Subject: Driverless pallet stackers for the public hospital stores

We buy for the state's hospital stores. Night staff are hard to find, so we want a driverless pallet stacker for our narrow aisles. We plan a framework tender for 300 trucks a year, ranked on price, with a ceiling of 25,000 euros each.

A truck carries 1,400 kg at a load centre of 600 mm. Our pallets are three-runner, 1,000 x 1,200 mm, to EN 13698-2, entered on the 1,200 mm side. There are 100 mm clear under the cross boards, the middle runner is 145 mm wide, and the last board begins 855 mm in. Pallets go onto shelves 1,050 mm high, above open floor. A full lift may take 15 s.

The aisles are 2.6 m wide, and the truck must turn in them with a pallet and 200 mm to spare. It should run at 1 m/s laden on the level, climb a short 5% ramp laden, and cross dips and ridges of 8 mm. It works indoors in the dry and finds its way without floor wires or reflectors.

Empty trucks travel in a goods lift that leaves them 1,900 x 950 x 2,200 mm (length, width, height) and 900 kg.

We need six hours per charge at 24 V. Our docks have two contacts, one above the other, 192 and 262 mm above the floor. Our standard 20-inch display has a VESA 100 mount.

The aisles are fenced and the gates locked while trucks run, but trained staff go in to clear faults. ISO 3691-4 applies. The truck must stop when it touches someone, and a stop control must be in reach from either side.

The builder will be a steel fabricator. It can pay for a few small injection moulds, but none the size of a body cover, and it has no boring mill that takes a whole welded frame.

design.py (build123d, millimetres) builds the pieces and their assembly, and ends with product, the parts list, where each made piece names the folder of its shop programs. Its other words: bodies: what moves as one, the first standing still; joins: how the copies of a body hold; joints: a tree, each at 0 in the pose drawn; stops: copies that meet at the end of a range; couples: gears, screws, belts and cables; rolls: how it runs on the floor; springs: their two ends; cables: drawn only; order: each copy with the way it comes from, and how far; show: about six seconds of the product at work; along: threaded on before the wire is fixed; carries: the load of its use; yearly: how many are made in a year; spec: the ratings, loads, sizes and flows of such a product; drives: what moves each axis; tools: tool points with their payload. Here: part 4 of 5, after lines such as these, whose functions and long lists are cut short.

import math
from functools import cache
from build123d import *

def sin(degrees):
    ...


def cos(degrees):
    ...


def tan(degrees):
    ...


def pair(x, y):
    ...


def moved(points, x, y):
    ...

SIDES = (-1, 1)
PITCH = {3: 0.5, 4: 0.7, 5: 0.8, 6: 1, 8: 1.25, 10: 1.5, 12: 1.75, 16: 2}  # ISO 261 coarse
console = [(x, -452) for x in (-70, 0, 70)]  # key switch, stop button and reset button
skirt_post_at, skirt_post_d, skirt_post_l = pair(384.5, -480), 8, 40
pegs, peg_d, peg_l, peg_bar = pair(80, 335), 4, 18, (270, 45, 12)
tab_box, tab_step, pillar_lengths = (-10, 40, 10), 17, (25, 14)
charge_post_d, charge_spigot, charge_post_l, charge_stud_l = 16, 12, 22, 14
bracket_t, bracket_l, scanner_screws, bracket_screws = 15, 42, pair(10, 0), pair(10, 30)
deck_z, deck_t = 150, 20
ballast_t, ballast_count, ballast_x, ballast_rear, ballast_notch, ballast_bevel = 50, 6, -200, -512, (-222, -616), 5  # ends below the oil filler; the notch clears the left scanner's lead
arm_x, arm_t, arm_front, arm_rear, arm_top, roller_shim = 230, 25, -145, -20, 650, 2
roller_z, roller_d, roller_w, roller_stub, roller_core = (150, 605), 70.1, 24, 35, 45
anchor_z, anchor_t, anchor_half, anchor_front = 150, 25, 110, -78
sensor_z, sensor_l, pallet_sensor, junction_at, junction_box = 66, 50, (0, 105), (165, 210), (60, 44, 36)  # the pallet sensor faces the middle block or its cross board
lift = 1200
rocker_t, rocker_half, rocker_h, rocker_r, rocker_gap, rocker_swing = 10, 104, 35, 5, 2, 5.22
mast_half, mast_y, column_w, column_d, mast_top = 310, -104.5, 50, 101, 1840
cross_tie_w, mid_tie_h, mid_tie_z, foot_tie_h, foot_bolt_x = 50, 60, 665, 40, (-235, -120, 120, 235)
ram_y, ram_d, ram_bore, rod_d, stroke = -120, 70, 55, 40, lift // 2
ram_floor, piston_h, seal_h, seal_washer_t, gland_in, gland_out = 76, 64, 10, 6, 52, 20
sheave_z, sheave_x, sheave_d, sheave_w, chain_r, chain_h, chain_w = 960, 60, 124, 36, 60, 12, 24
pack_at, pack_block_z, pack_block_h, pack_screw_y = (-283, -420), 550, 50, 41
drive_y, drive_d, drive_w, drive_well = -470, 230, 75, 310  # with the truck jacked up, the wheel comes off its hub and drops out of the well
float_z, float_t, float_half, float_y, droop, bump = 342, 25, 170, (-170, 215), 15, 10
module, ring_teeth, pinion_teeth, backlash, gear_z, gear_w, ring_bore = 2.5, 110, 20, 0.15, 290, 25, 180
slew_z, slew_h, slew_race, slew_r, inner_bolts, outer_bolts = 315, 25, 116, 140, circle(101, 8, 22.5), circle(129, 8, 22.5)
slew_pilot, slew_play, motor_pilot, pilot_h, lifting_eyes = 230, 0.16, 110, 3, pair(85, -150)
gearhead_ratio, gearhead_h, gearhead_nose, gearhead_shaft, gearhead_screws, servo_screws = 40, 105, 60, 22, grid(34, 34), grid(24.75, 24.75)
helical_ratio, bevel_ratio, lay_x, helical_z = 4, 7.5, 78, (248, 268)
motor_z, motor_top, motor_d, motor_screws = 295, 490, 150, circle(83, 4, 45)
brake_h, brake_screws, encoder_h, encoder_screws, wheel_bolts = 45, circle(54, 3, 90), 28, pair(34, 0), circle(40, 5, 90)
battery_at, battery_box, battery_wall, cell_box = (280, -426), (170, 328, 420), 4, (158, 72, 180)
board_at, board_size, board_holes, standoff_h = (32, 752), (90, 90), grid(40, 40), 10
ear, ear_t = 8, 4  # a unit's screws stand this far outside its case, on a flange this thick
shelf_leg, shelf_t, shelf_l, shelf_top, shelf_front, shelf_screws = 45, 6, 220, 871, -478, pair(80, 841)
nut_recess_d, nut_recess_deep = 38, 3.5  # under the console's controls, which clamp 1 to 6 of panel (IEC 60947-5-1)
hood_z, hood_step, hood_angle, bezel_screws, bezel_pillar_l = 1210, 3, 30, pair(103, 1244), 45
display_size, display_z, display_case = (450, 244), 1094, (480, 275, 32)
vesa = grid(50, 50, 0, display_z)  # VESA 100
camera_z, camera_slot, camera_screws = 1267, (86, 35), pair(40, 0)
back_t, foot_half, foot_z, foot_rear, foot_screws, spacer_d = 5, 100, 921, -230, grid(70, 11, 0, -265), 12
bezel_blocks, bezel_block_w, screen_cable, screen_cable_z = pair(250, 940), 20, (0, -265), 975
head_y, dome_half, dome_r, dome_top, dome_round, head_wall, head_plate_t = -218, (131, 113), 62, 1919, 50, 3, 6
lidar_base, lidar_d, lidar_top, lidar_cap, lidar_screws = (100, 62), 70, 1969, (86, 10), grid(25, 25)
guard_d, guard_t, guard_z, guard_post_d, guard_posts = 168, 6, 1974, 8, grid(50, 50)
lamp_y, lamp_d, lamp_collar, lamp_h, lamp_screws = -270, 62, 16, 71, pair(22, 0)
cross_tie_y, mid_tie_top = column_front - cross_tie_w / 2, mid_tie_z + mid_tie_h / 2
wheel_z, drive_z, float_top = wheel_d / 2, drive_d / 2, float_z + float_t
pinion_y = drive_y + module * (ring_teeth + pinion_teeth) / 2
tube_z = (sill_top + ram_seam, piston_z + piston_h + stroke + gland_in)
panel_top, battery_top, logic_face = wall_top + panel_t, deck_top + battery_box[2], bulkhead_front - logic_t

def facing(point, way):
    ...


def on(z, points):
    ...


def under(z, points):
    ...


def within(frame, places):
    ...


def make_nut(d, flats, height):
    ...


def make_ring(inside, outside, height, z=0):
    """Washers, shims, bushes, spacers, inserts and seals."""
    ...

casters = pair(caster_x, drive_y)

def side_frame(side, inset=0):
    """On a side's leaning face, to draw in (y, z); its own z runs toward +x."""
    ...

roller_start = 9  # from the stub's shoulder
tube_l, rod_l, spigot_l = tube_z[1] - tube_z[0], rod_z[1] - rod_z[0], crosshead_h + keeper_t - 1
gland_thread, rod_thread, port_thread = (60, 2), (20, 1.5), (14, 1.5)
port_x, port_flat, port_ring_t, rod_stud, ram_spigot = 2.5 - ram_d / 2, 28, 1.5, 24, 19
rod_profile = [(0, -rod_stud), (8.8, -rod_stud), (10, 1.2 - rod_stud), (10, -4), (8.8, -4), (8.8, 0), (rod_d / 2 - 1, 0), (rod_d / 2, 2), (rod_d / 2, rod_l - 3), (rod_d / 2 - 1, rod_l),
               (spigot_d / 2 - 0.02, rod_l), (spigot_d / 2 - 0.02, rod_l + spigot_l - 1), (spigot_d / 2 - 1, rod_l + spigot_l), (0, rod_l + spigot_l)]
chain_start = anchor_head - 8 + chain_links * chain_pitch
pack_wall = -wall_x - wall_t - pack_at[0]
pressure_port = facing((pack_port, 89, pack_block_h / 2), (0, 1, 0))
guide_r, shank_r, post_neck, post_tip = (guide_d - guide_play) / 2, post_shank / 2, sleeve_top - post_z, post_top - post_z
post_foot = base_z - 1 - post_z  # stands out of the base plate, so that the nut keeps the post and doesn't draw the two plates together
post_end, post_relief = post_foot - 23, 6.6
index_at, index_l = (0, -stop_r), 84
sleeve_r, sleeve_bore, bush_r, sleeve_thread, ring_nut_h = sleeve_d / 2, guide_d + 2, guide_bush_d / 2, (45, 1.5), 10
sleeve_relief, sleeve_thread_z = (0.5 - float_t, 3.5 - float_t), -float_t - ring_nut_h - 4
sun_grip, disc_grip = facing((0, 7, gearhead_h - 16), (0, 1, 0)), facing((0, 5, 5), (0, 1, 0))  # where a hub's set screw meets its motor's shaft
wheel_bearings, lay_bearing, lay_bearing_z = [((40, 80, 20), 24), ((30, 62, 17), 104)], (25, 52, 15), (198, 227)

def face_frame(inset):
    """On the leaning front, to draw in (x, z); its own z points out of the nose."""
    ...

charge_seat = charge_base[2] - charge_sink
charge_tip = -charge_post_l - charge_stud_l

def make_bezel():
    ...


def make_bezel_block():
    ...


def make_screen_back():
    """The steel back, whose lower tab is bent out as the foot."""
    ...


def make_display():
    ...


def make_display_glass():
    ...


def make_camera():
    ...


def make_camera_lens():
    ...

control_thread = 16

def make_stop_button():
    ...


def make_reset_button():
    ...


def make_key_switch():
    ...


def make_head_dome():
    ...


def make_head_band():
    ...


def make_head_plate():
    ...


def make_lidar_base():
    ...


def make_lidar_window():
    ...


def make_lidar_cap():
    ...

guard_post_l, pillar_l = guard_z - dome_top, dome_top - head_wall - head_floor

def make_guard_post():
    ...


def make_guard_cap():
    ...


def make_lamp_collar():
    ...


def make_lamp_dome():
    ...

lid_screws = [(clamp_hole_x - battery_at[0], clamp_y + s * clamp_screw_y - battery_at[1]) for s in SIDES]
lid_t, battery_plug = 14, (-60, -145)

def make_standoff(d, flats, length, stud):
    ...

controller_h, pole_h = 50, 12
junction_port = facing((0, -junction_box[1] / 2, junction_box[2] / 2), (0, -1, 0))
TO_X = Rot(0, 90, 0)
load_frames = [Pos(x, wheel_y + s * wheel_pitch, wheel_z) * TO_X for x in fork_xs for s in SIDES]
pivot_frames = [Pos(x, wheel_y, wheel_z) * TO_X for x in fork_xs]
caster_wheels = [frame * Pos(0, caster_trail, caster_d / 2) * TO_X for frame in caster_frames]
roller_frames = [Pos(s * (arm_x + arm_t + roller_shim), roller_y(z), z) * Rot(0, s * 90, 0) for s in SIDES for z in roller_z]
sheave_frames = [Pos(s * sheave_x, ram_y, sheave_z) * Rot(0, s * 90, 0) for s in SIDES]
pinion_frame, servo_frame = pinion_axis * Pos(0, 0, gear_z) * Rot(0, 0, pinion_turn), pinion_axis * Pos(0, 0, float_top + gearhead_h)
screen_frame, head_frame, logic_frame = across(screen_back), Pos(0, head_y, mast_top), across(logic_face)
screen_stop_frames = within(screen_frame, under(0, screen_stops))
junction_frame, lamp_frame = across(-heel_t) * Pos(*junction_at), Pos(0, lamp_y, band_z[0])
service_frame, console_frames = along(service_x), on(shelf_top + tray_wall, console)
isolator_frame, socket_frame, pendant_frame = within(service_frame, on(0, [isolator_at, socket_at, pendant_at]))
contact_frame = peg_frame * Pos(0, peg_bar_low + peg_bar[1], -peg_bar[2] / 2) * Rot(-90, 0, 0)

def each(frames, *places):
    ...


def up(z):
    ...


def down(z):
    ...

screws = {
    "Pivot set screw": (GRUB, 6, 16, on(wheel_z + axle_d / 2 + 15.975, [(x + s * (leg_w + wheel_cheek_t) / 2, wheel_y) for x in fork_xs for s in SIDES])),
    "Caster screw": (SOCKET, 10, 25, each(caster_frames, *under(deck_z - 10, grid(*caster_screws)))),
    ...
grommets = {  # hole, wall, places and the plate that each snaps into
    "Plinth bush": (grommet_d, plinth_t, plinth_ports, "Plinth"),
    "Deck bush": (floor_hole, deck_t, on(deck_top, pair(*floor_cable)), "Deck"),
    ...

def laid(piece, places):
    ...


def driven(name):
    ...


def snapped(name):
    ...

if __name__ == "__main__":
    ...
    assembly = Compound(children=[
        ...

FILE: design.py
        *laid(make_ring(6.4, spacer_d, foot_z - shelf_top), on(shelf_top, foot_screws)),  # Screen spacer
        screen_frame * make_screen_back(),  # Screen back-1
        screen_frame * make_bezel(),  # Bezel-1
        *laid(make_bezel_block(), within(screen_frame, on(back_t, bezel_blocks))),  # Bezel block
        *laid(make_standoff(4, 7, bezel_pillar_l, 6), within(screen_frame, on(back_t, bezel_screws))),  # Bezel pillar
        screen_frame * Pos(0, display_z) * make_display(),  # Display case-1
        screen_frame * Pos(0, display_z) * make_display_glass(),  # Display glass-1
        screen_frame * Pos(0, camera_z) * make_camera(),  # Camera-1
        screen_frame * Pos(0, camera_z) * make_camera_lens(),  # Camera lens-1
        console_frames[0] * make_key_switch(),  # Key switch-1
        *laid(make_stop_button(), [console_frames[1], *screen_stop_frames]),  # Stop button
        console_frames[2] * make_reset_button(),  # Reset button-1
        *laid(make_nut(22, 27, 6), [*under(shelf_top - shelf_t + nut_recess_deep, console), pendant_frame * down(-ear_t), *each(screen_stop_frames, down(-back_t))]),  # Stop button nut
        head_frame * make_head_plate(),  # Head plate-1
        head_frame * up(head_plate_t) * make_head_dome(),  # Head dome-1
        Pos(0, head_y) * make_head_band(),  # Head band-1
        head_frame * up(head_plate_t) * make_lidar_base(),  # Lidar base-1
        head_frame * up(head_plate_t) * make_lidar_window(),  # Lidar window-1
        head_frame * up(head_plate_t) * make_lidar_cap(),  # Lidar cap-1
        *laid(make_standoff(4, 7, pillar_l, 10), within(head_frame, under(head_plate_t + pillar_l, guard_posts))),  # Dome pillar
        *laid(make_guard_post(), within(head_frame, on(dome_top - mast_top, guard_posts))),  # Guard post
        Pos(0, head_y, guard_z) * make_guard_cap(),  # Guard cap-1
        lamp_frame * make_lamp_collar(),  # Lamp collar-1
        lamp_frame * make_lamp_dome(),  # Lamp dome-1
        *snapped("Plinth bush"),  # Plinth bush
        *snapped("Deck bush"),  # Deck bush
        *snapped("Bulkhead bush"),  # Bulkhead bush
        *snapped("Cheek bush"),  # Cheek bush
        *snapped("Top bush"),  # Top bush
        *snapped("Head bush"),  # Head bush
        *snapped("Panel bush"),  # Panel bush
        *snapped("Drive bush"),  # Drive bush
        *snapped("Back bush"),  # Back bush
        *snapped("Foot bush"),  # Foot bush
        *snapped("Shelf bush"),  # Shelf bush
        *driven("Pivot set screw"),  # Pivot set screw
        *driven("Caster screw"),  # Caster screw
        *driven("Rail screw"),  # Rail screw
        *driven("Scanner screw"),  # Scanner screw
        *driven("Scanner base screw"),  # Scanner base screw
        *driven("Foot bolt"),  # Foot bolt
        *driven("Mast bolt"),  # Mast bolt
        *driven("Cap screw"),  # Cap screw
        *driven("Lip screw"),  # Lip screw
        *driven("Switch screw"),  # Switch screw
        *driven("Stop screw"),  # Stop screw
        *driven("Washer screw"),  # Washer screw
        *driven("Junction screw"),  # Junction screw
        *driven("Piston screw"),  # Piston screw
        *driven("Ram screw"),  # Ram screw
        *driven("Yoke screw"),  # Yoke screw
        *driven("Pack screw"),  # Pack screw
        *driven("Wire encoder screw"),  # Wire encoder screw
        *driven("Hanger screw"),  # Hanger screw
        *driven("Wheel bolt"),  # Wheel bolt
        *driven("Ring bolt"),  # Ring bolt
        *driven("Slew bolt"),  # Slew bolt
        *driven("Dog screw"),  # Dog screw
        *driven("Gearhead screw"),  # Gearhead screw
        *driven("Pinion screw"),  # Pinion screw
        *driven("Servo screw"),  # Servo screw
        *driven("Sun set screw"),  # Sun set screw
        *driven("Disc set screw"),  # Disc set screw
        *driven("Motor screw"),  # Motor screw
        *driven("Brake screw"),  # Brake screw
        *driven("Encoder screw"),  # Encoder screw
        *driven("Clamp screw"),  # Clamp screw
        *driven("Panel screw"),  # Panel screw
        *driven("Controller screw"),  # Controller screw
        *driven("Unit screw"),  # Unit screw
        *driven("Service screw"),  # Service screw
        *driven("Logic unit screw"),  # Logic unit screw
        *driven("Logic panel screw"),  # Logic panel screw
        *driven("Board screw"),  # Board screw
        *driven("Fan screw"),  # Fan screw
        *driven("Shelf screw"),  # Shelf screw
        *driven("Cover screw"),  # Cover screw
        *driven("Hatch screw"),  # Hatch screw
        *driven("Skirt screw"),  # Skirt screw
        *driven("Seam screw"),  # Seam screw
        *driven("Chin screw"),  # Chin screw
        *driven("Contact screw"),  # Contact screw
        *driven("Charge base screw"),  # Charge base screw
        *driven("Charge plate screw"),  # Charge plate screw
        *driven("Screen screw"),  # Screen screw
        *driven("Bezel screw"),  # Bezel screw
        *driven("Bezel face screw"),  # Bezel face screw
        *driven("Screen foot screw"),  # Screen foot screw
        *driven("Lidar screw"),  # Lidar screw
        *driven("Guard screw"),  # Guard screw
        *driven("Band screw"),  # Band screw
        *driven("Lamp screw"),  # Lamp screw
        *driven("Head screw"),  # Head screw
    ])


# ---------------------------------------------------------------- The product
GREY, BLACK, WHITE, ZINC, STEEL = "#5f6165 paint", "#1b1c1e paint", "#f3f4f6 plastic", "zinc steel", "steel"
GREY_PLASTIC, BLACK_PLASTIC, YELLOW, RED = "#67696e plastic", "#18191b plastic", "#e9c93a plastic", "#d3121b plastic"
S355, S235, C45, CRMO, ALUMINIUM = "structural steel S355", "mild steel S235", "steel C45", "alloy steel 42CrMo4", "aluminium 6061-T6"


def made(material, finish, *names, **more):
    return {name: {"folder": name.lower().replace(" ", "_"), "material": material, "finish": finish, **more} for name in names}


def thread(d, start, end, male=False, pitch=None):
    return {"male": male, "d": d, "pitch": pitch or PITCH[d], "from": list(start), "to": list(end)}


def tapped(places, d, depth):
    return [thread(d, place.position, (place * up(-depth)).position) for place in places]


def bought(unit, *parts):
    """A bought unit's parts: name, finish, material, grams, and its threads if it has any."""
    return {name: {"bought": unit, "finish": finish, "material": material, "grams": grams, **({"threads": threads} if threads else {})} for name, finish, material, grams, *threads in parts}


def standoff(name, finish, length, stud):
    return bought(f"hexagon standoff M4x{length}, male and female", (name, finish, "steel", round(length / 3), thread(4, (0, 0, 0), (0, 0, -stud), True), thread(4, (0, 0, length), (0, 0, length - 10))))


def copies(name, *numbers):
    return [f"{name}-{n}" for n in numbers]


def first(name, count):
    return copies(name, *range(1, count + 1))


def one(*names):
    return [f"{name}-1" for name in names]


def every(*names):
    return [copy for name in names for copy in first(name, len(screws[name][3]))]


def two(name, k):
    """The k-th pair of copies."""
    return copies(name, 2 * k - 1, 2 * k)


IRON, DARK = "#3d5a80 paint", "#2a2c30 paint"
control_mount = thread(22, (0, 0, 0), (0, 0, -control_thread), True, 1)
pieces = {
    **made(S355, BLACK, "Base plate", "Deck"),
    **made(S235, BLACK, "Plinth"),
    **made(S355, GREY, "Bulkhead", "Wall", "Nose plate", "Peg bar", "Leg", "Leg tie", "Leg pad", "Sill", "Right cheek", "Left cheek", "Wheel cheek", "Bridge"),
    **made(S355, GREY, "Column", "Mast cap", "Mast lip", "Top plate", "Top beam", "Gusset", "Mid tie", "Foot tie", "Ram yoke", "Screen back"),
    **made(S355, GREY, "Float plate", threads=[thread(12, (*index_at, float_t), (*index_at, 0), pitch=1)]),
    **made(S355, GREY, "Heel plate", "Heel cheek", "Carriage arm", "Carriage tie", "Anchor plate", "Fork top", "Left fork side", "Right fork side", "Fork nose"),
    **made(S235, GREY, "Cable duct", "Cable hanger", "Battery clamp", "Screen shelf", "Head plate", "Fork conduit", "Chain keeper", "Service panel", "Scanner bracket", "Ballast plate"),
    **made(S235, DARK, "Guard cap"),
    **made(S355, ZINC, "Rocker plate", "Steering dog"),
    **made(C45, ZINC, "Mast boss", "End washer", "Pinion washer", "Spring cap"),
    **made(C45, ZINC, "Guide sleeve", threads=[thread(sleeve_thread[0], (0, 0, sleeve_relief[0]), (0, 0, sleeve_thread_z), True, sleeve_thread[1])]),
    **made(C45, "blackened steel", "Sheave", "Guard post", "Seal washer"),
    **made(CRMO, "blackened steel", "Load axle", "Pivot pin", "Crosshead", "Steering ring", "Steering pinion", "Steering stop pin"),
    **made(CRMO, "blackened steel", "Guide post", threads=[thread(16, (0, 0, post_foot - 3), (0, 0, post_end), True), thread(16, (0, 0, post_neck + 4), (0, 0, post_tip), True)]),
    **made(S355, GREY, "Ram base"),
    **made(S355, GREY, "Ram tube", threads=[thread(gland_thread[0], (0, 0, tube_l), (0, 0, tube_l - 28), pitch=gland_thread[1])]),
    **made("ductile iron", "blackened steel", "Ram gland", threads=[thread(gland_thread[0], (0, 0, -4), (0, 0, -25), True, gland_thread[1])]),
    **made("ductile iron", STEEL, "Piston", threads=[thread(rod_thread[0], (0, 0, piston_h), (0, 0, piston_h - rod_stud - 1), pitch=rod_thread[1]), thread(8, (0, 0, 0), (0, 0, 12))]),
    **made("hardened shaft steel", "chrome", "Ram rod", threads=[thread(rod_thread[0], (0, 0, -4), (0, 0, -rod_stud), True, rod_thread[1]), *tapped(on(rod_profile[-1][1], [(0, 0)]), 10, 20)]),
    **made("spring steel", "#c0281e paint", "Drive spring"),
    **made("aluminium 5052-H32", "#55575b paint", "Bumper rail"),
    **made(ALUMINIUM, "aluminium", "Power panel", "Logic panel"),
    **made("ABS", WHITE, "White shell", "Side panel", "Cover block", "Hatch pad", "Chin pad", "Seam tab", "Head band", "Eye housing"),
    **made("ABS", GREY_PLASTIC, "Skirt", "Hatch", "Bezel", "Bezel block", "Head dome"),
    **made("ABS", "#2b2c2f plastic", "Face tray"),
    **made("acrylic", "#121214 plastic", "Face panel"),
    **made("acrylic", "#ffffff plastic", "Eye lens"),
    **made("acrylic", "#4fd61f plastic", "Light strip"),
    **made("acetal (POM)", "#55575b plastic", "Charge base"),
    **made("brass C260", "brass", "Charge plate"),
    **made("brass C360", "brass", "Charge post", threads=[thread(8, (0, 0, -charge_post_l - 2), (0, 0, charge_tip), True), *tapped(on(charge_seat, [(0, 0)]), 6, 12)]),
    **made("FR4", "green", "Interface board", "Eye board"),
    **made(S355, GREY, "Switch pad", "Top pad"),
    **{name: {"bought": f"{standard} M{d}x{length}"} for name, (standard, d, length, _) in screws.items()},
    **{name: {"bought": "{} M{}x{}".format(*screws[name]), "finish": ZINC} for name in ("Chin screw", "Seam screw", "Skirt screw", "Bezel face screw")},
    **bought("countersunk socket screw M16x50 10.9", ("Mast bolt", ZINC, "steel", 100, thread(16, (0, 0, -10), (0, 0, -50), True))),
    "Nut": {"bought": "ISO4032 M16"}, "Lock nut": {"bought": "ISO4035 M16"}, "Spring washer": {"bought": "ISO7089 M16"}, "Charge nut": {"bought": "ISO4032 M8"},
    "Post washer": {"bought": "ISO7089 M16"}, "Hatch nut": {"bought": "ISO4032 M5"},
    **bought("ring magnet 10x5.5x5, NdFeB N42", ("Hatch magnet", STEEL, "steel", 2)),
    **bought("lock nut KM9 DIN 981", ("Sleeve nut", STEEL, "steel", 120, thread(sleeve_thread[0], (0, 0, 0), (0, 0, ring_nut_h), pitch=sleeve_thread[1]))),
    "Sensor nut": {"bought": "ISO4035 M12x1"},
    "Cable gland": {"bought": "GLAND M16"},
    **bought(f"grooved pin ISO 8740 {peg_d}x{peg_l}", ("Shell peg", STEEL, "steel", 2)),
    **bought(f"grooved pin ISO 8740 {skirt_post_d}x{skirt_post_l}", ("Skirt post", "blackened steel", "steel", 16)),
    "Insert M3": {"bought": "INSERT M3x4"}, "Insert M4": {"bought": "INSERT M4x6"}, "Insert M5": {"bought": "INSERT M5x8"},
    "Load bearing inner": {"bought": "BEARING 6204"}, "Load bearing outer": {"bought": "BEARING 6204"},
    **bought("double-row ball bearing 3206 2RS", ("Sheave bearing inner", STEEL, "steel", 110), ("Sheave bearing outer", STEEL, "steel", 190)),
    "Circlip": {"bought": "circlip DIN 472 62x2", "finish": "blackened steel", "material": "spring steel", "grams": 12, "flexible": True},
    "Wear ring": {"bought": "slit piston guide ring 55x52x15", "finish": "#7a5c3a plastic", "material": "acetal (POM)", "grams": 9, "flexible": True},
    **bought("wrapped bronze bush 20x23x10", ("Rocker bush", "bronze", "bronze", 9)),
    **bought("wrapped bush 30x34x30, steel with a PTFE lining", ("Guide bush", STEEL, "steel", 46)),
    **bought("load roller 85x70 with seats for two 6204, polyurethane 93 Shore A cast on steel", ("Load hub", STEEL, "steel", 1300), ("Load tyre", YELLOW, "polyurethane", 150)),
    **bought("shim ring 20x28x2 DIN 988", ("Wheel shim", STEEL, "steel", 5)),
    **bought("shim pack 20x28x2.8 DIN 988", ("Pivot shim", STEEL, "steel", 7)),
    **bought("shim pack 17x30x1, chosen to fill the gap", ("Mast shim", STEEL, "steel", 4)),
    **bought("shim pack 35x45x2 DIN 988, chosen to leave 0.5 to each web", ("Roller shim", STEEL, "steel", 10)),
    **bought("parallel key DIN 6885 A 6x6x32", ("Pinion key", STEEL, "steel", 9)),
    **{name: {"bought": f"rubber grommet {hole - 6}x{hole}x{wall}", "finish": "black rubber", "material": "rubber EPDM", "grams": round(0.011 * (hole - 3) * (wall + 4))} for name, (hole, wall, *_) in grommets.items()},
    **bought("rubber end sleeve 4x6x6", ("Conduit bush", "black rubber", "rubber EPDM", 0.2)),
    **bought("spacer sleeve 6.4x12x50", ("Screen spacer", BLACK, "steel", 31)),
    **bought("hexagon standoff M3x10, male and female", ("Standoff", "brass", "brass", 2, thread(3, (0, 0, 0), (0, 0, -5), True), thread(3, (0, 0, standoff_h), (0, 0, 3)))),
    **standoff("Nose pillar", BLACK, pillar_lengths[0], 8), **standoff("Side pillar", BLACK, pillar_lengths[1], 8), **standoff("Dome pillar", ZINC, pillar_l, 10), **standoff("Bezel pillar", ZINC, bezel_pillar_l, 6),
    **bought("swivel caster 100x50, polyurethane, 500 kg", ("Caster plate", ZINC, "steel", 1400), ("Caster fork", ZINC, "steel", 1100),
             ("Caster core", STEEL, "cast iron", 900), ("Caster tread", "#2b2c2f plastic", "polyurethane", 160)),
    **bought("combined mast roller bearing 70 mm, 30 kN", ("Roller stub", STEEL, "steel", 620, *tapped(under(0.5 - arm_t, [(0, 0)]), 10, 22)), ("Roller ring", STEEL, "steel", 400)),
    **bought("leaf chain LH0846 with M16 anchor, mast end", ("Mast chain anchor", "blackened steel", "steel", 360, thread(16, (0, 0, 16), (0, 0, -mid_tie_h - 20), True))),
    **bought("leaf chain LH0846 with M16 anchor, carriage end", ("Carriage chain anchor", "blackened steel", "steel", 300, thread(16, (0, 0, 16), (0, 0, -anchor_t - 20), True))),
    **bought("piston U-seal 55x45x10, polyurethane", ("Piston seal", "#1f7ac0 rubber", "TPU", 8)),
    **bought("rod wiper 40x50x7, polyurethane in a metal case", ("Rod wiper", "black rubber", "TPU", 5)),
    **bought("copper sealing ring 14x20x1.5 DIN 7603", ("Port ring", "copper", "copper", 2)),
    **bought("adjustable elbow with hose-burst valve M14x1.5", ("Burst valve", ZINC, "steel", 140, thread(port_thread[0], (0, 0, 0), (0, 0, -port_ring_t - 14), True, port_thread[1]))),
    **bought("swept 90 degree hose end DN 6 with swivel nut M14x1.5", ("Hose elbow", ZINC, "steel", 120, thread(port_thread[0], (0, -10, 0), (0, 0, 0), pitch=port_thread[1]))),
    **bought("hydraulic power pack 24 V 2.2 kW, 2.6 cm3, 16 MPa, with relief, check and proportional lowering valves and pressure sensor",
             ("Valve block", "aluminium", "aluminium", 2700, *tapped([facing((pack_wall, y, pack_block_h / 2), (1, 0, 0)) for y, _ in pair(pack_screw_y, 0)], 10, 20),
              thread(port_thread[0], (pressure_port * up(-12)).position, pressure_port.position, True, port_thread[1])), ("Pressure sensor", STEEL, "steel", 70),
             ("Lowering valve", BLACK_PLASTIC, "steel", 450), ("Pump motor", DARK, "steel", 9500), ("Gear pump", "aluminium", "aluminium", 1400), ("Oil tank", "#8d9096 paint", "steel", 3600)),
    **bought("four-point slewing bearing 180x280x33, sealed, both rings with pilots", ("Slew inner ring", STEEL, "steel", 3550),
             ("Slew outer ring", STEEL, "steel", 4000, *tapped(on(float_z + pilot_h - slew_z, outer_bolts), 8, slew_h + pilot_h))),
    **bought("planetary gearbox 40:1, size 80", ("Gearhead case", "aluminium", "steel", 1900, *tapped(on(gearhead_h, servo_screws), 4, 12)),
             ("Gearhead output", STEEL, "steel", 1000, *tapped(under(0.5, [(0, 0)]), 8, 19)), ("Gearhead sun", STEEL, "steel", 500, *tapped([sun_grip * up(7)], 5, 7))),
    **bought("servo motor 24 V 400 W 3000 rpm with absolute encoder", ("Steering stator", DARK, "aluminium", 1100), ("Steering rotor", STEEL, "steel", 450)),
    **bought("helical-bevel wheel gearbox 30:1, 1000 kg", ("Gear case", IRON, "cast iron", 17000, *tapped(on(gear_z, inner_bolts), 8, 18), *tapped(on(motor_z, motor_screws), 6, 16)),
             ("Input pinion", STEEL, "steel", 100), ("Layshaft", STEEL, "steel", 2100), ("Layshaft bearing inner", STEEL, "steel", 47), ("Layshaft bearing outer", STEEL, "steel", 85),
             ("Wheel shaft", STEEL, "steel", 3700, *tapped(on(8, wheel_bolts), 12, 16)), ("Main bearing cone", STEEL, "steel", 200), ("Main bearing cup", STEEL, "steel", 230),
             ("Tail bearing cone", STEEL, "steel", 100), ("Tail bearing cup", STEEL, "steel", 130), ("Wheel shaft seal", "black rubber", "rubber NBR", 20)),
    **bought("drive wheel 230x75, polyurethane on steel", ("Drive rim", DARK, "steel", 4300), ("Drive tread", "#2b2c2f plastic", "polyurethane", 1400)),
    **bought("induction motor 24 V 1.5 kW 3000 rpm", ("Traction housing", "aluminium", "aluminium", 3200, *tapped(on(motor_top, brake_screws), 6, 15)), ("Traction stator", "copper", "steel", 7500),
             ("Traction rotor", STEEL, "steel", 4600), ("Motor bearing inner", STEEL, "steel", 47), ("Motor bearing outer", STEEL, "steel", 85)),
    # 1.6 kN at the tread: 1.42 times what a laden 5% slope asks, and less than the wheel's grip; 0.07 g with the rated load, 0.2 g empty
    **bought("spring-applied brake 6 N m 24 V 25 W", ("Brake magnet", "blackened steel", "steel", 3300, *tapped(on(brake_h, encoder_screws), 4, 10)), ("Brake disc", "#7a5c3a plastic", "steel", 250)),
    **bought("hollow-shaft incremental safety encoder 1024 lines, two tracks", ("Traction encoder", "aluminium", "aluminium", 150), ("Encoder disc", STEEL, "steel", 30, *tapped([disc_grip * up(4)], 3, 4))),
    **bought("LiFePO4 battery 24 V 200 Ah with battery manager, protection and thermistors", ("Battery case", "#25476e paint", "steel", 14200),
             ("Battery lid", "#25476e paint", "steel", 3000, *tapped(on(battery_box[2], lid_screws), 8, lid_t - 1)), ("Cell pack", "#2f7fd0 plastic", "aluminium", 33000), ("Battery manager", "aluminium", "aluminium", 1000)),
    **bought("AC traction controller 24 V 200 A, CAN, with key input, precharge and safe torque off", ("Traction controller", DARK, "aluminium", 1800)),
    **bought("DC pump controller 24 V 250 A, CAN, with key input, precharge, safe torque off and valve output", ("Pump controller", DARK, "aluminium", 1700)),
    **bought("servo drive 24 V 20 A, 60 A peak, CAN, with key input, precharge and safe torque off", ("Steering drive", DARK, "aluminium", 400)),
    **bought("Wi-Fi and 5G radio 24 V 5 W", ("Radio", "#c9ccd1 paint", "aluminium", 200)),
    **bought("contactor 24 V 250 A with mirror contact", ("Contactor", BLACK_PLASTIC, "PA6-GF30", 480)),
    **bought("fuse 250 A in holder", ("Main fuse", BLACK_PLASTIC, "PA6-GF30", 160)),
    **bought("fuse 60 A in holder", ("Steering fuse", BLACK_PLASTIC, "PA6-GF30", 45)),
    **bought("fuse 10 A in holder", ("Logic fuse", BLACK_PLASTIC, "PA6-GF30", 45)),
    **bought("fuse 1 A in holder", ("Sense fuse", BLACK_PLASTIC, "PA6-GF30", 45)),
    **bought("battery isolator switch 250 A", ("Isolator", RED, "PA6-GF30", 320)),
    **bought("charging socket 175 A with pilot contacts and 175 A terminal fuse", ("Charge socket", RED, "PC", 180), ("Charge fuse", BLACK_PLASTIC, "PA6-GF30", 30)),
    **bought("navigation computer 24 V 35 W with Ethernet switch and CAN", ("Navigation computer", "aluminium", "aluminium", 1100)),
    **bought("configurable safety controller 24 V, PL e, with input module, 8.2 kohm edge input, voltage input, speed monitor and Ethernet", ("Safety relay", YELLOW, "PA6", 540)),
    **bought("isolated converter 24 V to 24 V 150 W", ("Converter", "aluminium", "aluminium", 380)),
    **bought("fan 80x25 24 V 2 W", ("Fan", BLACK_PLASTIC, "PBT-GF30", 90)),
    **bought("wire finger guard 80 mm", ("Fan guard", "chrome", "steel", 14)),
    **bought("speaker with voice alarm 24 V 5 W", ("Speaker", BLACK_PLASTIC, "ABS", 140)),
    **bought("safety contact edge 28x28, 8.2 kohm", ("Bumper", "black rubber", "rubber EPDM", 1150)),
    **bought("obstacle lidar 24 V 3 W, 270 degrees, with switched slow and stop fields", ("Scanner base", "#dfe1e5 plastic", "aluminium", 80, *tapped(under(0, scanner_screws), 4, 12)), ("Scanner head", "#0d4f80 plastic", "PC", 50)),
    **bought("navigation lidar 24 V 10 W, 360 degrees", ("Lidar base", DARK, "aluminium", 620, *tapped(under(0, lidar_screws), 5, 10)), ("Lidar window", RED, "PC", 180), ("Lidar cap", BLACK_PLASTIC, "PC", 40)),
    **bought("LED warning lamp 24 V 3 W", ("Lamp collar", GREY, "aluminium", 110, *tapped(on(0, lamp_screws), 4, 10)), ("Lamp dome", RED, "PC", 50)),
    **bought("touch display 20 inch 24 V 25 W", ("Display case", DARK, "steel", 2900, *tapped(under(back_t, moved(vesa, 0, -display_z)), 4, 10)), ("Display glass", "#08182e plastic", "glass", 700)),
    **bought("camera 24 V 3 W", ("Camera", BLACK_PLASTIC, "aluminium", 180, *tapped(under(back_t, camera_screws), 4, 10)), ("Camera lens", "#b8bcc2 plastic", "aluminium", 4)),
    **bought("emergency stop button 22 mm, two channels", ("Stop button", RED, "PA6", 55, control_mount)),
    **bought("key switch 22 mm 10 A", ("Key switch", BLACK_PLASTIC, "PA6", 60, control_mount)),
    **bought("lit push button 22 mm 24 V", ("Reset button", "#1d3f73 plastic", "PA6", 35, control_mount)),
    **bought("panel socket 22 mm, 8 ways, for the hand pendant", ("Pendant socket", BLACK_PLASTIC, "PA6", 30, control_mount)),
    **bought("spring contact block, 6 ways, 24 V 2 A", ("Shell contact", BLACK_PLASTIC, "PA6", 18)),
    **bought("contact pad, 6 ways, 24 V 2 A", ("Shell pad", BLACK_PLASTIC, "PA6", 10)),
    **bought("nut M22x1", ("Stop button nut", BLACK_PLASTIC, "PA6", 3, thread(22, (0, 0, 0), (0, 0, 6), pitch=1))),
    **bought("palm stop switch, two channels", ("Mast stop case", GREY_PLASTIC, "PA6", 70), ("Mast stop pad", RED, "PA6", 12)),
    **bought("inductive safety switch 40x26x12, 24 V, 4 mm range, two channels", ("Lift switch", BLACK_PLASTIC, "PBT-GF30", 30)),
    **bought("inductive sensor M12 24 V", ("Steering index sensor", "brass", "brass", 45, thread(12, (0, 0, 0), (0, 0, -index_l), True, 1))),
    **bought("photoelectric sensor M12 24 V", ("Fork sensor", YELLOW, "brass", 25, thread(12, (0, 0, 0), (0, 0, -sensor_l), True, 1))),
    **bought("sensor junction box, 3 ports", ("Junction box", BLACK_PLASTIC, "PBT-GF30", 110, thread(16, junction_port.position, (junction_port * up(-10)).position, pitch=1.5))),
    **bought("draw-wire encoder 2 m, CAN", ("Height encoder", "aluminium", "aluminium", 600)),  # pays out 450 to 1650
    **bought("LED tape 24 V 4 W, green", ("LED tape", "#e8f5e0 plastic", "PVC", 25)),
}

gearbox_parts = [*one("Gear case", "Layshaft", "Wheel shaft", "Main bearing cone", "Main bearing cup", "Tail bearing cone", "Tail bearing cup", "Wheel shaft seal"),
                 *first("Layshaft bearing inner", 2), *first("Layshaft bearing outer", 2)]
PAIRS, FOURS = (1, 2), (1, 2, 3, 4)
bodies = {
    "frame": ["Base plate-1"],
    "carriage": [*one("Heel plate", "Carriage tie", "Anchor plate", "Junction box"), *(c for n in ("Heel cheek", "Carriage arm", "Fork top", "Left fork side", "Right fork side", "Fork nose", "Fork conduit", "Carriage chain anchor") for c in first(n, 2)),
                 *first("Fork sensor", 3), *first("Sensor nut", 3), *first("Conduit bush", 4), "Cable gland-2", *first("Roller shim", 4), *first("Roller stub", 4), *first("End washer", 4), *first("Washer screw", 4), *two("Nut", 2), *two("Lock nut", 2), *every("Junction screw")],
    **{f"mast roller {k}": copies("Roller ring", k) for k in FOURS},
    "ram": [*one("Piston", "Wear ring", "Piston seal", "Seal washer", "Piston screw", "Ram rod", "Crosshead", "Chain keeper"), *first("Sheave bearing inner", 2), *copies("End washer", 5, 6, 7), *copies("Washer screw", 5, 6, 7)],
    **{f"sheave {k}": [f"{n}-{k}" for n in ("Sheave", "Sheave bearing outer", "Circlip")] for k in PAIRS},
    **{f"rocker {k}": [*two("Rocker plate", k), *two("Rocker bush", k), *two("Load axle", k), *(c for n in ("Wheel shim", "Load bearing inner") for c in two(n, 2 * k - 1) + two(n, 2 * k))] for k in PAIRS},
    **{f"load wheel {k}": [f"Load hub-{k}", f"Load tyre-{k}", *two("Load bearing outer", k)] for k in FOURS},
    **{f"caster {k}": copies("Caster fork", k) for k in PAIRS},
    **{f"caster wheel {k}": [f"Caster core-{k}", f"Caster tread-{k}"] for k in PAIRS},
    "float plate": [*one("Float plate", "Slew outer ring", "Steering index sensor", "Gearhead case", "Steering stator"), "Sensor nut-4", *first("Guide sleeve", 4), *first("Sleeve nut", 4), *first("Guide bush", 8), *first("Steering stop pin", 2), *every("Slew bolt", "Gearhead screw", "Servo screw")],
    "steering pinion": one("Steering pinion", "Pinion key", "Pinion washer", "Pinion screw", "Gearhead output"),
    "steering rotor": one("Steering rotor", "Gearhead sun", "Sun set screw"),
    "drive unit": [*one("Gear case", "Slew inner ring", "Steering ring", "Steering dog", "Main bearing cup", "Tail bearing cup", "Wheel shaft seal", "Traction housing", "Traction stator", "Brake magnet", "Traction encoder"),
                   *first("Layshaft bearing outer", 2), *first("Motor bearing outer", 2), *every("Ring bolt", "Dog screw", "Motor screw", "Brake screw", "Encoder screw")],
    "drive wheel": [*one("Wheel shaft", "Main bearing cone", "Tail bearing cone", "Drive rim", "Drive tread"), *every("Wheel bolt")],
    "layshaft": [*one("Layshaft"), *first("Layshaft bearing inner", 2)],
    "traction rotor": [*one("Traction rotor", "Input pinion", "Brake disc", "Encoder disc", "Disc set screw"), *first("Motor bearing inner", 2)],
}


def join(how, piece, others):
    return [[piece, other, how] for other in others]


joins = [
    # MAG fillet welds
    *join("weld", "Bulkhead-1", [*one("Base plate", "Deck", "Sill", "Left cheek", "Right cheek"), *first("Wall", 2), *first("Leg", 2)]),
    *join("weld", "Plinth-1", one("Base plate", "Deck")),

    *join("weld", "Deck-1", first("Wall", 2)),
    ["Deck-1", "Ballast plate-1", "weld"], *([f"Ballast plate-{k}", f"Ballast plate-{k + 1}", "weld"] for k in range(1, ballast_count)),  # the bevels are drawn empty; at the deck it is a fillet, with none along the rear edge, which crosses two of the casters' threads
    *join("weld", "Nose plate-1", one("Deck", "Peg bar")),
    *join("weld", "Sill-1", [*first("Leg", 2), *one("Left cheek", "Right cheek")]),  # at the cheeks, bevel welds dressed flush; the grooves are drawn empty
    *join("weld", "Leg tie-1", first("Leg", 2)),
    *join("weld", "Leg pad-1", ["Leg-1", "Left cheek-1"]), *join("weld", "Leg pad-2", ["Leg-2", "Right cheek-1"]),
    *(j for k in PAIRS for piece in (f"Leg-{k}", *two("Bridge", k)) for j in join("weld", piece, two("Wheel cheek", k))),
    *(j for k in PAIRS for j in join("weld", f"Column-{k}", [*one("Mid tie", "Foot tie", "Top plate"), f"Gusset-{k}"])),
    *join("weld", "Top beam-1", [*one("Top plate"), *first("Gusset", 2)]),
    ["Cable duct-1", "Column-2", "weld"], ["Switch pad-1", "Column-1", "weld"], ["Top pad-1", "Top plate-1", "weld"],
    *join("weld", "Heel plate-1", ["Anchor plate-1", "Right fork side-1", "Left fork side-2", *(c for n in ("Heel cheek", "Carriage arm", "Fork top") for c in first(n, 2))]),
    ["Heel cheek-1", "Left fork side-1", "weld"], ["Heel cheek-2", "Right fork side-2", "weld"],
    *join("weld", "Carriage tie-1", first("Carriage arm", 2)),
    *(j for k in PAIRS for j in join("weld", f"Fork top-{k}", [f"Left fork side-{k}", f"Right fork side-{k}", f"Fork nose-{k}", f"Fork conduit-{k}"])),
    # a butt weld through the whole wall, root and two filling runs on a turntable, proved at 24 MPa; the groove is drawn empty
    ["Ram tube-1", "Ram base-1", "weld"],
    # fits
    *join("press", "Deck-1", first("Guide post", 4)),
    *join("press", "Peg bar-1", first("Shell peg", 2)), *join("press", "Base plate-1", first("Skirt post", 2)),
    *([f"Rocker plate-{k}", f"Rocker bush-{k}", "press"] for k in FOURS),
    *(j for k in PAIRS for plate in two("Rocker plate", k) for j in join("press", plate, two("Load axle", k))),
    *(j for k in FOURS for j in join("press", f"Load axle-{k}", two("Load bearing inner", k)) + join("press", f"Load hub-{k}", two("Load bearing outer", k))),
    *([f"Sheave-{k}", f"Sheave bearing outer-{k}", "press"] for k in PAIRS),
    *([f"Circlip-{k}", f"Sheave-{k}", "snap"] for k in PAIRS),
    *join("press", "Crosshead-1", first("Sheave bearing inner", 2)),
    ["Wear ring-1", "Piston-1", "snap"], ["Rod wiper-1", "Ram gland-1", "press"],
    *join("press", "Float plate-1", first("Steering stop pin", 2)),
    *(j for k in FOURS for j in join("press", f"Guide sleeve-{k}", two("Guide bush", k))),
    *join("press", "Traction rotor-1", one("Input pinion", "Brake disc")),  # both come keyed for the motor's shaft, and the disc slides on its hub's spline
    *(j for name, (_, _, places, plate) in grommets.items() for j in join("snap", f"{plate}-1", first(name, len(places)))),
    *(j for k in PAIRS for j in join("press", f"Fork conduit-{k}", two("Conduit bush", k))),
    ["Bumper-1", "Bumper rail-1", "glue"],  # on its own adhesive back
    # covers: solvent cement and acrylic adhesive
    *join("glue", "Skirt-1", [*first("Side panel", 2), *first("Hatch pad", 4), *first("Seam tab", 4), *two("Cover block", 2), *one("Speaker")]),
    *([f"Side panel-{k}", f"Cover block-{k}", "glue"] for k in PAIRS),
    *join("glue", "White shell-1", [*copies("Cover block", 5, 6, 7, 8), *first("Chin pad", 4), *one("Face panel", "Shell pad")]),
    *join("glue", "Face panel-1", [*one("Light strip", "LED tape"), *first("Eye housing", 2)]),
    *([f"Eye lens-{k}", f"Eye housing-{k}", "glue"] for k in PAIRS),
    *join("glue", "Bezel-1", first("Bezel block", 2)),
    *([f"Hatch pad-{k}", f"Hatch magnet-{k}", "glue"] for k in FOURS), *([f"Hatch nut-{k}", f"Hatch magnet-{k}", "magnet"] for k in FOURS),
    # the knurled inserts are melted in, not pressed
    *([piece, insert, "press"] for piece, insert in zip(first("Cover block", 8) + first("Bezel block", 2) + first("Seam tab", 4), first("Insert M5", 10) + first("Insert M4", 4))),
    *(j for k in PAIRS for j in join("press", f"Eye housing-{k}", two("Insert M3", k))),
]

X, Y, Z = [1, 0, 0], [0, 1, 0], [0, 0, 1]


def hinge(name, on_body, at, axis, moves=None, **more):
    return {"name": name, "type": "hinge", "on": on_body, "moves": moves or name, "at": list(at), "axis": axis, **more}


joints = [
    {"name": "lift", "type": "slide", "on": "frame", "moves": "carriage", "at": [0, mast_y, roller_z[0]], "axis": Z, "range": [0, lift]},
    {"name": "ram", "type": "slide", "on": "frame", "moves": "ram", "at": [0, ram_y, tube_z[1]], "axis": Z, "range": [0, stroke]},
    {"name": "float", "type": "slide", "on": "frame", "moves": "float plate", "at": [0, drive_y, float_top], "axis": Z, "range": [-droop, bump]},
    hinge("steering", "float plate", (0, drive_y, slew_z + slew_h / 2), Z, "drive unit", range=[-90, 90]),  # two degrees further, the dog meets a stop pin
    hinge("traction", "drive unit", (0, drive_y, drive_z), X, "drive wheel"),
    hinge("layshaft", "drive unit", (lay_x, drive_y, lay_bearing_z[1]), Z),
    hinge("traction rotor", "drive unit", (0, drive_y, motor_top - 100), Z),
    hinge("steering pinion", "float plate", (0, pinion_y, float_z), Z),
    hinge("steering rotor", "float plate", (0, pinion_y, float_top + gearhead_h), Z),
    *(hinge(f"mast roller {k}", "carriage", (frame * up(roller_start + roller_w / 2)).position, X) for k, frame in zip(FOURS, roller_frames)),
    *(hinge(f"sheave {k}", "ram", frame.position, X) for k, frame in zip(PAIRS, sheave_frames)),
    *(hinge(f"rocker {k}", "frame", frame.position, X, range=[-rocker_swing, rocker_swing]) for k, frame in zip(PAIRS, pivot_frames)),
    *(hinge(f"load wheel {k}", f"rocker {(k + 1) // 2}", frame.position, X) for k, frame in zip(FOURS, load_frames)),
    *(hinge(f"caster {k}", "frame", (*at, deck_z - 20), Z) for k, at in zip(PAIRS, casters)),
    *(hinge(f"caster wheel {k}", f"caster {k}", frame.position, X) for k, frame in zip(PAIRS, caster_wheels)),
]
stops = [
    {"joint": "lift", "at": 0, "between": ["Carriage arm-1", "Sill-1"]},
    {"joint": "lift", "at": lift, "between": ["Roller ring-2", "Mast cap-1"]},
    {"joint": "ram", "at": 0, "between": ["Seal washer-1", "Ram base-1"]},
    {"joint": "ram", "at": stroke, "between": ["Piston-1", "Ram gland-1"]},
    {"joint": "float", "at": -droop, "between": ["Guide sleeve-1", "Deck-1"]},
    {"joint": "float", "at": bump, "between": ["Guide sleeve-1", "Spring cap-1"]},
    *({"joint": f"rocker {k}", "at": s * rocker_swing, "between": [f"Rocker plate-{2 * k}", f"Bridge-{2 * k - (s < 0)}"]} for k in PAIRS for s in SIDES),
]
couples = [
    {"follows": "ram", "drive": "lift", "ratio": stroke / lift, "cable": True},  # it is the ram that drives the carriage, through two leaf chains
    *({"follows": f"mast roller {k}", "drive": "lift", "between": [f"Roller ring-{k}", f"Column-{(k + 1) // 2}"], "friction": True} for k in FOURS),
    {"follows": "steering pinion", "drive": "steering", "ratio": -ring_teeth / pinion_teeth, "between": one("Steering pinion", "Steering ring")},
    {"follows": "steering rotor", "drive": "steering pinion", "ratio": gearhead_ratio, "between": one("Gearhead sun", "Gearhead output"), "unit": True},
    {"follows": "layshaft", "drive": "traction", "ratio": bevel_ratio, "between": one("Layshaft", "Wheel shaft"), "unit": True},
    {"follows": "traction rotor", "drive": "layshaft", "ratio": -helical_ratio, "between": one("Input pinion", "Layshaft"), "unit": True},
]

# ---- Order of assembly
ABOVE, BELOW, FRONT, REAR, LEFT, RIGHT = Z, [0, 0, -1], [0, -1, 0], Y, [-1, 0, 0], X


def outward(place):
    return [round(v, 5) for v in (place * up(1)).position - place.position]


def start(*names):
    return {"put": list(names)}


def put(names, way, travel):
    return {"put": [names] if isinstance(names, str) else names, "from": way, "travel": travel}


def screw(name, *numbers):
    """Steps that drive a kind of screw, or some of its copies, each along its own axis."""
    _, _, length, places = screws[name]
    ways = {}
    for n in numbers or range(1, len(places) + 1):
        ways.setdefault(tuple(outward(places[n - 1])), []).append(f"{name}-{n}")
    return [put(names, list(way), length + 15) for way, names in ways.items()]


def bushes(*names):
    return [put(f"{name}-{k}", outward(place), grommets[name][1] + 5) for name in names for k, place in enumerate(grommets[name][2], 1)]


def group(name, steps, way, travel):
    return [{"group": name, "steps": steps}, put(f"@{name}", way, travel)]


def load_wheel(k):
    bearings = [[f"Load bearing inner-{n}", f"Load bearing outer-{n}"] for n in (2 * k - 1, 2 * k)]
    return [start(f"Load hub-{k}", f"Load tyre-{k}"), put(bearings[0], LEFT, 30), put(bearings[1], RIGHT, 30), put(f"Load axle-{k}", RIGHT, 100),
            put(f"Wheel shim-{2 * k - 1}", LEFT, 20), put(f"Wheel shim-{2 * k}", RIGHT, 20)]


def rocker(k):
    left, right = 2 * k - 1, 2 * k
    steps = [start(f"Rocker plate-{left}"), put(f"Rocker bush-{left}", LEFT, 20), *group(f"wheel {left}", load_wheel(left), RIGHT, 30), *group(f"wheel {right}", load_wheel(right), RIGHT, 30),
             put(f"Rocker plate-{right}", RIGHT, 30), put(f"Rocker bush-{right}", RIGHT, 20)]
    return [*group(f"rocker {k}", steps, BELOW, 100), put(two("Pivot shim", k), BELOW, 60), put(f"Pivot pin-{k}", [LEFT, RIGHT][k - 1], 160)]


def fork(k):
    return group(f"fork {k}", [start(f"Fork top-{k}"), put([f"Left fork side-{k}", f"Right fork side-{k}"], BELOW, 80), put([f"Fork nose-{k}", f"Fork conduit-{k}"], BELOW, 70)], REAR, 100)


def sheave(k):
    way = [LEFT, RIGHT][k - 1]
    steps = [start(f"Sheave-{k}"), put([f"Sheave bearing inner-{k}", f"Sheave bearing outer-{k}"], way, 40), put(f"Circlip-{k}", way, 15)]
    return [*group(f"sheave {k}", steps, way, 50), put(f"End washer-{4 + k}", way, 20)]


def sleeve(k):
    return group(f"sleeve {k}", [start(f"Guide sleeve-{k}"), put(f"Guide bush-{2 * k - 1}", BELOW, 40), put(f"Guide bush-{2 * k}", ABOVE, 40)], ABOVE, 200)


def anchor(name, k, nut):
    return [*group(f"anchor {nut}", [start(f"{name}-{k}"), put(f"Lock nut-{nut}", BELOW, 100)], ABOVE, 90), put(f"Nut-{nut}", BELOW, 22)]


nose_way, right_way = outward(face_frame(0)), outward(side_frame(1))
back_way, left_way = [-v for v in nose_way], [-v for v in outward(side_frame(-1))]
right_inside, left_inside = [-v for v in right_way], [-v for v in left_way]


def eye(k):
    steps = [start(f"Eye housing-{k}"), put(two("Insert M3", k), back_way, 25), put(f"Eye board-{k}", back_way, 30), *screw("Board screw", 3 + 2 * k, 4 + 2 * k), put(f"Eye lens-{k}", nose_way, 15)]
    return group(f"eye {k}", steps, back_way, 40)


def scanner(k):
    steps = [start(f"Scanner bracket-{k}"), put([f"Scanner base-{k}", f"Scanner head-{k}"], ABOVE, 30), *screw("Scanner base screw", 2 * k - 1, 2 * k)]
    return group(f"scanner {k}", steps, ABOVE, 100)


def charger(k):
    steps = [start(f"Charge base-{k}"), put(f"Charge plate-{k}", FRONT, 20), put(two("Charge post", k), REAR, 20), *screw("Charge plate screw", 2 * k - 1, 2 * k)]
    return group(f"charger {k}", steps, FRONT, 60)


chassis_steps = [
    start("Bulkhead-1"), put(first("Leg", 2), REAR, 50), put("Leg tie-1", REAR, 750), put("Sill-1", ABOVE, 900), put("Leg pad-1", LEFT, 60), put("Leg pad-2", RIGHT, 60), put("Left cheek-1", LEFT, 100), put("Right cheek-1", RIGHT, 100),
    put(copies("Wheel cheek", 1, 3), LEFT, 50), put(copies("Wheel cheek", 2, 4), RIGHT, 50), put(first("Bridge", 4), ABOVE, 50),
    put("Base plate-1", FRONT, 50), put("Plinth-1", ABOVE, 100), put("Deck-1", ABOVE, 800), put(first("Wall", 2), ABOVE, 800), put("Nose plate-1", FRONT, 50), put("Peg bar-1", ABOVE, 50),
    *(put(name, ABOVE, 350) for name in first("Ballast plate", ballast_count)),
]
mast_steps = [start("Mid tie-1"), put(first("Column", 2), REAR, 50), put("Foot tie-1", FRONT, 50), put("Top plate-1", ABOVE, 60), put(first("Gusset", 2), FRONT, 100), put("Top beam-1", FRONT, 50), put("Cable duct-1", FRONT, 100),
              put("Switch pad-1", FRONT, 50), put("Top pad-1", ABOVE, 20), *bushes("Top bush")]
carriage_steps = [
    start("Heel plate-1"), put(first("Carriage arm", 2), FRONT, 50), put("Anchor plate-1", FRONT, 150), put("Carriage tie-1", ABOVE, 60), *fork(1), *fork(2), put("Heel cheek-1", LEFT, 30), put("Heel cheek-2", RIGHT, 30),
    put(two("Roller shim", 1), LEFT, 20), put(two("Roller shim", 2), RIGHT, 20), *(put([f"Roller stub-{k}", f"Roller ring-{k}"], [LEFT, RIGHT][k > 2], 80) for k in FOURS), put(two("End washer", 1), RIGHT, 20), put(two("End washer", 2), LEFT, 20), *screw("Washer screw", *FOURS),
    put(copies("Conduit bush", 1, 3), FRONT, 20), put(copies("Conduit bush", 2, 4), REAR, 15), put(first("Fork sensor", 3), REAR, 70), put(first("Sensor nut", 3), FRONT, 45), put("Junction box-1", FRONT, 150), *screw("Junction screw"), put("Cable gland-2", BELOW, 30), *anchor("Carriage chain anchor", 1, 3), *anchor("Carriage chain anchor", 2, 4),
]
rod_steps = [start("Piston-1"), put("Wear ring-1", BELOW, 55), put("Piston seal-1", BELOW, 20), put("Seal washer-1", BELOW, 20), *screw("Piston screw"), put("Ram rod-1", ABOVE, 40)]
ram_steps = [start("Ram base-1"), put("Ram tube-1", ABOVE, 30), *group("rod", rod_steps, ABOVE, 750), put("Ram gland-1", ABOVE, 220), put("Rod wiper-1", ABOVE, 150), put("Port ring-1", LEFT, 10), put("Burst valve-1", LEFT, 30)]
crosshead_steps = [start("Crosshead-1"), *sheave(1), *sheave(2), *screw("Washer screw", 5, 6)]
gearhead_steps = [start(*one("Gearhead case", "Gearhead output", "Gearhead sun")), put("Pinion key-1", outward(pinion_frame * TO_X), 20)]
drive_steps = [
    start(*gearbox_parts), put(one("Drive rim", "Drive tread"), LEFT, 160), *screw("Wheel bolt"),
    *group("steering ring", [start("Steering ring-1"), put("Steering dog-1", BELOW, 20), *screw("Dog screw")], ABOVE, 50), put(one("Slew inner ring", "Slew outer ring"), ABOVE, 40), *screw("Ring bolt"),
    *group("float plate", [start("Float plate-1"), *(step for k in FOURS for step in sleeve(k)), put(first("Sleeve nut", 4), BELOW, 180),
                          put(first("Steering stop pin", 2), ABOVE, 100)], ABOVE, 200), *screw("Slew bolt"), put("Steering index sensor-1", ABOVE, 100), put("Sensor nut-4", ABOVE, 30),
    *group("gearhead", gearhead_steps, ABOVE, 100), *screw("Gearhead screw"), put("Steering pinion-1", BELOW, 60), put("Pinion washer-1", BELOW, 20), *screw("Pinion screw"),
    put(one("Steering stator", "Steering rotor"), ABOVE, 50), *screw("Servo screw"), put("Sun set screw-1", REAR, 40),
    *group("motor", [start(*one("Traction housing", "Traction stator", "Traction rotor"), *first("Motor bearing inner", 2), *first("Motor bearing outer", 2)), put("Input pinion-1", BELOW, 40)], ABOVE, 400), *screw("Motor screw"),
    put(one("Brake magnet", "Brake disc"), ABOVE, 120), *screw("Brake screw"), put(one("Traction encoder", "Encoder disc"), ABOVE, 70), *screw("Encoder screw"), put("Disc set screw-1", REAR, 40),
]
logic_steps = [start("Logic panel-1"), put(one("Navigation computer", "Safety relay", "Converter"), FRONT, 30), *screw("Logic unit screw"), put(first("Standoff", 4), FRONT, 20), put("Interface board-1", FRONT, 80), *screw("Board screw", *FOURS)]
skirt_steps = [
    start("Skirt-1"), put("Side panel-1", left_inside, 50), put("Side panel-2", right_inside, 50), put(first("Cover block", 4), REAR, 50), put(first("Insert M5", 4), REAR, 20),
    *(step for k in FOURS for step in group(f"hatch pad {k}", [start(f"Hatch pad-{k}"), put(f"Hatch magnet-{k}", right_way, 15)], right_inside, 40)), put("Speaker-1", left_inside, 50),
    put(two("Seam tab", 1), left_inside, 40), put(two("Seam tab", 2), right_inside, 40), put(two("Insert M4", 1), left_way, 15), put(two("Insert M4", 2), right_way, 15),
]
hatch_steps = [start("Hatch-1"), *screw("Hatch screw"), put(first("Hatch nut", 4), right_inside, 15)]
face_steps = [start("Face panel-1"), put("LED tape-1", back_way, 20), *eye(1), *eye(2)]
shell_steps = [start("White shell-1"), *group("face", face_steps, [0, 0.707, -0.707], 150), put("Light strip-1", nose_way, 20), put(copies("Cover block", 5, 6, 7, 8), REAR, 40), put(copies("Insert M5", 5, 6, 7, 8), REAR, 20),
               put([*first("Chin pad", 4), "Shell pad-1"], back_way, 50)]
bezel_steps = [start("Bezel-1"), put(first("Bezel block", 2), REAR, 60), put(two("Insert M5", 5), REAR, 20)]
screen_steps = [start("Screen back-1"), put(one("Display case", "Display glass"), FRONT, 30), put(one("Camera", "Camera lens"), FRONT, 60), *screw("Screen screw"), *bushes("Back bush", "Foot bush"),
                put(copies("Stop button", 2, 3), REAR, 50), put(two("Stop button nut", 3), FRONT, 60), put(first("Bezel pillar", 2), FRONT, 60),
                *group("bezel", bezel_steps, FRONT, 70), *screw("Bezel screw"), *screw("Bezel face screw")]
head_steps = [
    start("Head plate-1"), *bushes("Head bush"), put(one("Lidar base", "Lidar window", "Lidar cap"), ABOVE, 30), *screw("Lidar screw"), put(first("Dome pillar", 4), ABOVE, 100), *screw("Guard screw", *FOURS),
    put("Head dome-1", ABOVE, 160), put(first("Guard post", 4), ABOVE, 80), put("Guard cap-1", ABOVE, 20), *screw("Guard screw", 5, 6, 7, 8),
    *group("band", [start("Head band-1"), put(one("Lamp collar", "Lamp dome"), BELOW, 30), *screw("Lamp screw")], BELOW, 50), *screw("Band screw"),
]
order = [
    *chassis_steps, put(first("Shell peg", 2), nose_way, 30), put("Shell contact-1", outward(contact_frame), 40), *screw("Contact screw"),
    put(first("Skirt post", 2), ABOVE, 60), put(first("Nose pillar", 2), FRONT, 30), put("Side pillar-1", left_way, 30), put("Side pillar-2", right_way, 30), *rocker(1), *rocker(2), *screw("Pivot set screw"),
    *(put([f"Caster {part}-{k}" for part in ("plate", "fork", "core", "tread")], BELOW, 160) for k in PAIRS), put(every("Caster screw"), BELOW, 170),
    *bushes("Plinth bush", "Deck bush", "Bulkhead bush", "Cheek bush"), put("Bumper rail-1", FRONT, 520), *screw("Rail screw"), put("Bumper-1", FRONT, 560),
    *(step for k in PAIRS for step in scanner(k)), *screw("Scanner screw"),
    # the charging leads' lugs go on while the drive's bay is still empty
    *charger(1), *charger(2), *screw("Charge base screw"), put(first("Charge nut", 4), REAR, 25),
    put(one("Valve block", "Lowering valve", "Pump motor", "Gear pump", "Oil tank", "Pressure sensor"), LEFT, 250), *screw("Pack screw"), put("Hose elbow-1", REAR, 150),
    put(first("Guide post", 4), ABOVE, 620), put(first("Post washer", 4), BELOW, 100), put(copies("Nut", 9, 10, 11, 12), BELOW, 100),
    *group("drive", drive_steps, ABOVE, 950), put(first("Drive spring", 4), ABOVE, 300), put(first("Spring cap", 4), ABOVE, 300), put(first("Spring washer", 4), ABOVE, 200),
    put(copies("Nut", 5, 6, 7, 8), ABOVE, 200), put(copies("Lock nut", 5, 6, 7, 8), ABOVE, 200),
    *group("mast", mast_steps, REAR, 300), *screw("Foot bolt"), put(first("Mast shim", 2), ABOVE, 70), put("Mast boss-1", LEFT, 30), put("Mast boss-2", RIGHT, 30), *screw("Mast bolt"),
    put("Lift switch-1", ABOVE, 100), put("Lift switch-2", BELOW, 200), *screw("Switch screw", 1, 2), put(two("Switch screw", 2), BELOW, 200), put(one("Mast stop case", "Mast stop pad"), LEFT, 50), *screw("Stop screw"),
    *anchor("Mast chain anchor", 1, 1), *anchor("Mast chain anchor", 2, 2), put("Height encoder-1", REAR, 200), *screw("Wire encoder screw"),
    put("Cable hanger-1", REAR, 200), *screw("Hanger screw"), put("Cable gland-1", ABOVE, 40),
    {"group": "ram", "steps": ram_steps}, {"put": ["@ram"], "path": [[0, 0, 30], [0, 300, 0]]}, *screw("Ram screw"), put("Ram yoke-1", REAR, 150), *screw("Yoke screw"),
    *group("carriage", carriage_steps, ABOVE, 1900), put(first("Mast cap", 2), ABOVE, 40), *screw("Cap screw"), put(first("Mast lip", 2), REAR, 40), *screw("Lip screw"),
    *group("crosshead", crosshead_steps, ABOVE, 100), put("Chain keeper-1", ABOVE, 80), put("End washer-7", ABOVE, 60), *screw("Washer screw", 7),
    put(one("Battery case", "Battery lid", "Battery manager", "Cell pack"), RIGHT, 250), put("Battery clamp-1", RIGHT, 250), *screw("Clamp screw"),
    put("Power panel-1", ABOVE, 300), *screw("Panel screw"), *bushes("Panel bush", "Drive bush"), put(one("Traction controller", "Pump controller"), ABOVE, 300), *screw("Controller screw"),
    put([*one("Steering drive", "Radio", "Main fuse", "Steering fuse", "Logic fuse", "Sense fuse", "Service panel"), *first("Contactor", 3)], ABOVE, 300), *screw("Unit screw"),
    put("Isolator-1", RIGHT, 80), put(one("Charge socket", "Charge fuse"), RIGHT, 120), *screw("Service screw"), put("Pendant socket-1", RIGHT, 60), put("Stop button nut-4", LEFT, 50),
    *group("logic panel", logic_steps, ABOVE, 300), *screw("Logic panel screw"), put("Fan-1", ABOVE, 250), put("Fan guard-1", ABOVE, 250), *screw("Fan screw"), put("Screen shelf-1", FRONT, 100), *screw("Shelf screw"),
    *bushes("Shelf bush"), put("Face tray-1", ABOVE, 60), put(one("Key switch", "Stop button", "Reset button"), ABOVE, 80), put(first("Stop button nut", 3), BELOW, 45),
    # the skirt comes down a little ahead of its place, and slides back over the charging plates
    {"group": "skirt", "steps": skirt_steps}, {"put": ["@skirt"], "path": [[0, -9, 0], [0, 0, 820]]}, *screw("Cover screw", *FOURS), *screw("Skirt screw"),
    put(first("Screen spacer", 4), ABOVE, 40), *group("screen", screen_steps, ABOVE, 100), *screw("Screen foot screw"), *group("head", head_steps, ABOVE, 200), *screw("Head screw"),
    # every lead is plugged in by now; the shell slides on from the nose, and its lamps connect by themselves
    *group("shell", shell_steps, FRONT, 520), *screw("Cover screw", 5, 6, 7, 8), *screw("Chin screw"), *screw("Seam screw"), *group("hatch", hatch_steps, right_way, 30),
]

L, N = "as at the last corner", "as at the next corner"
PLUS, MINUS, PHASE, SIGNAL, BUS, HOSE = "#c0281e rubber", "black rubber", "#e8741c rubber", "#6b6e73 rubber", "#6a3d9a rubber", "black rubber"


def route(d, finish, *points):
    """A cable through corners (x, y, z), bent to a little over three diameters, or (x, y, z, radius). A body's name holds for the corners after it."""
    body, names, corners, radii = "frame", [], [], []
    for point in points:
        if isinstance(point, str):
            body = point
        else:
            names.append(body)
            corners.append([corners[-1][k] if v == L else v for k, v in enumerate(point[:3])])
            radii.append(point[3] if len(point) > 3 else 3.2 * d)
    for here, after in zip(corners[-2::-1], corners[::-1]):
        here[:] = [after[k] if v == N else v for k, v in enumerate(here)]
    corners = [Vector(*corner) for corner in corners]
    ways = [(b - a).normalized() for a, b in zip(corners, corners[1:])]
    through = [(names[0], corners[0], ways[0])]
    for body, corner, radius, before, after in zip(names[1:], corners[1:], radii[1:], ways, ways[1:]):
        reach = radius * tan(before.get_angle(after) / 2)
        through += [(body, corner - before * reach, before), (body, corner + after * reach, after)][: 1 + (reach > 0.5)]
    through.append((names[-1], corners[-1], ways[-1]))
    return {"d": d, "finish": finish, "through": [[body, [round(v, 1) for v in spot], [round(v, 3) for v in way]] for body, spot, way in through]}


def with_start(points, cable):
    return {**cable, "through": points + cable["through"]}


def lift_chain(x):
    """From the mast's anchor over the sheave to the carriage's."""
    over = [["ram", [x, ram_y - chain_r * cos(a), sheave_z + chain_r * sin(a)], [0, sin(a), cos(a)]] for a in range(0, 181, 45)]
    ends = [["frame", [x, ram_y - chain_r, mid_tie_top + chain_start], ABOVE], ["carriage", [x, ram_y + chain_r, anchor_z + anchor_t + chain_start], BELOW]]
    return {"d": chain_h, "finish": "blackened steel", "through": [ends[0], *over, ends[1]]}  # leaf chain, drawn without its links


def spots(frame, points, z):
    return [tuple((frame * Pos(x, y, z)).position) for x, y in points]


def off(point, x=0, y=0, z=0):
    return point[0] + x, point[1] + y, point[2] + z


def lug(stud, x=0, y=0):
    """A lug that is led sideways off an upright stud."""
    return off(stud, 7 * x, 7 * y, -pole_h / 2)


def on_panel(at, points, height):
    return spots(Pos(*at, panel_top), points, height)


def on_logic(at, points, height):
    return spots(logic_frame * Pos(*at), points, height)


def behind_face(x, z, inset):
    return spots(face_frame(inset), [(x, z)], 0)[0]
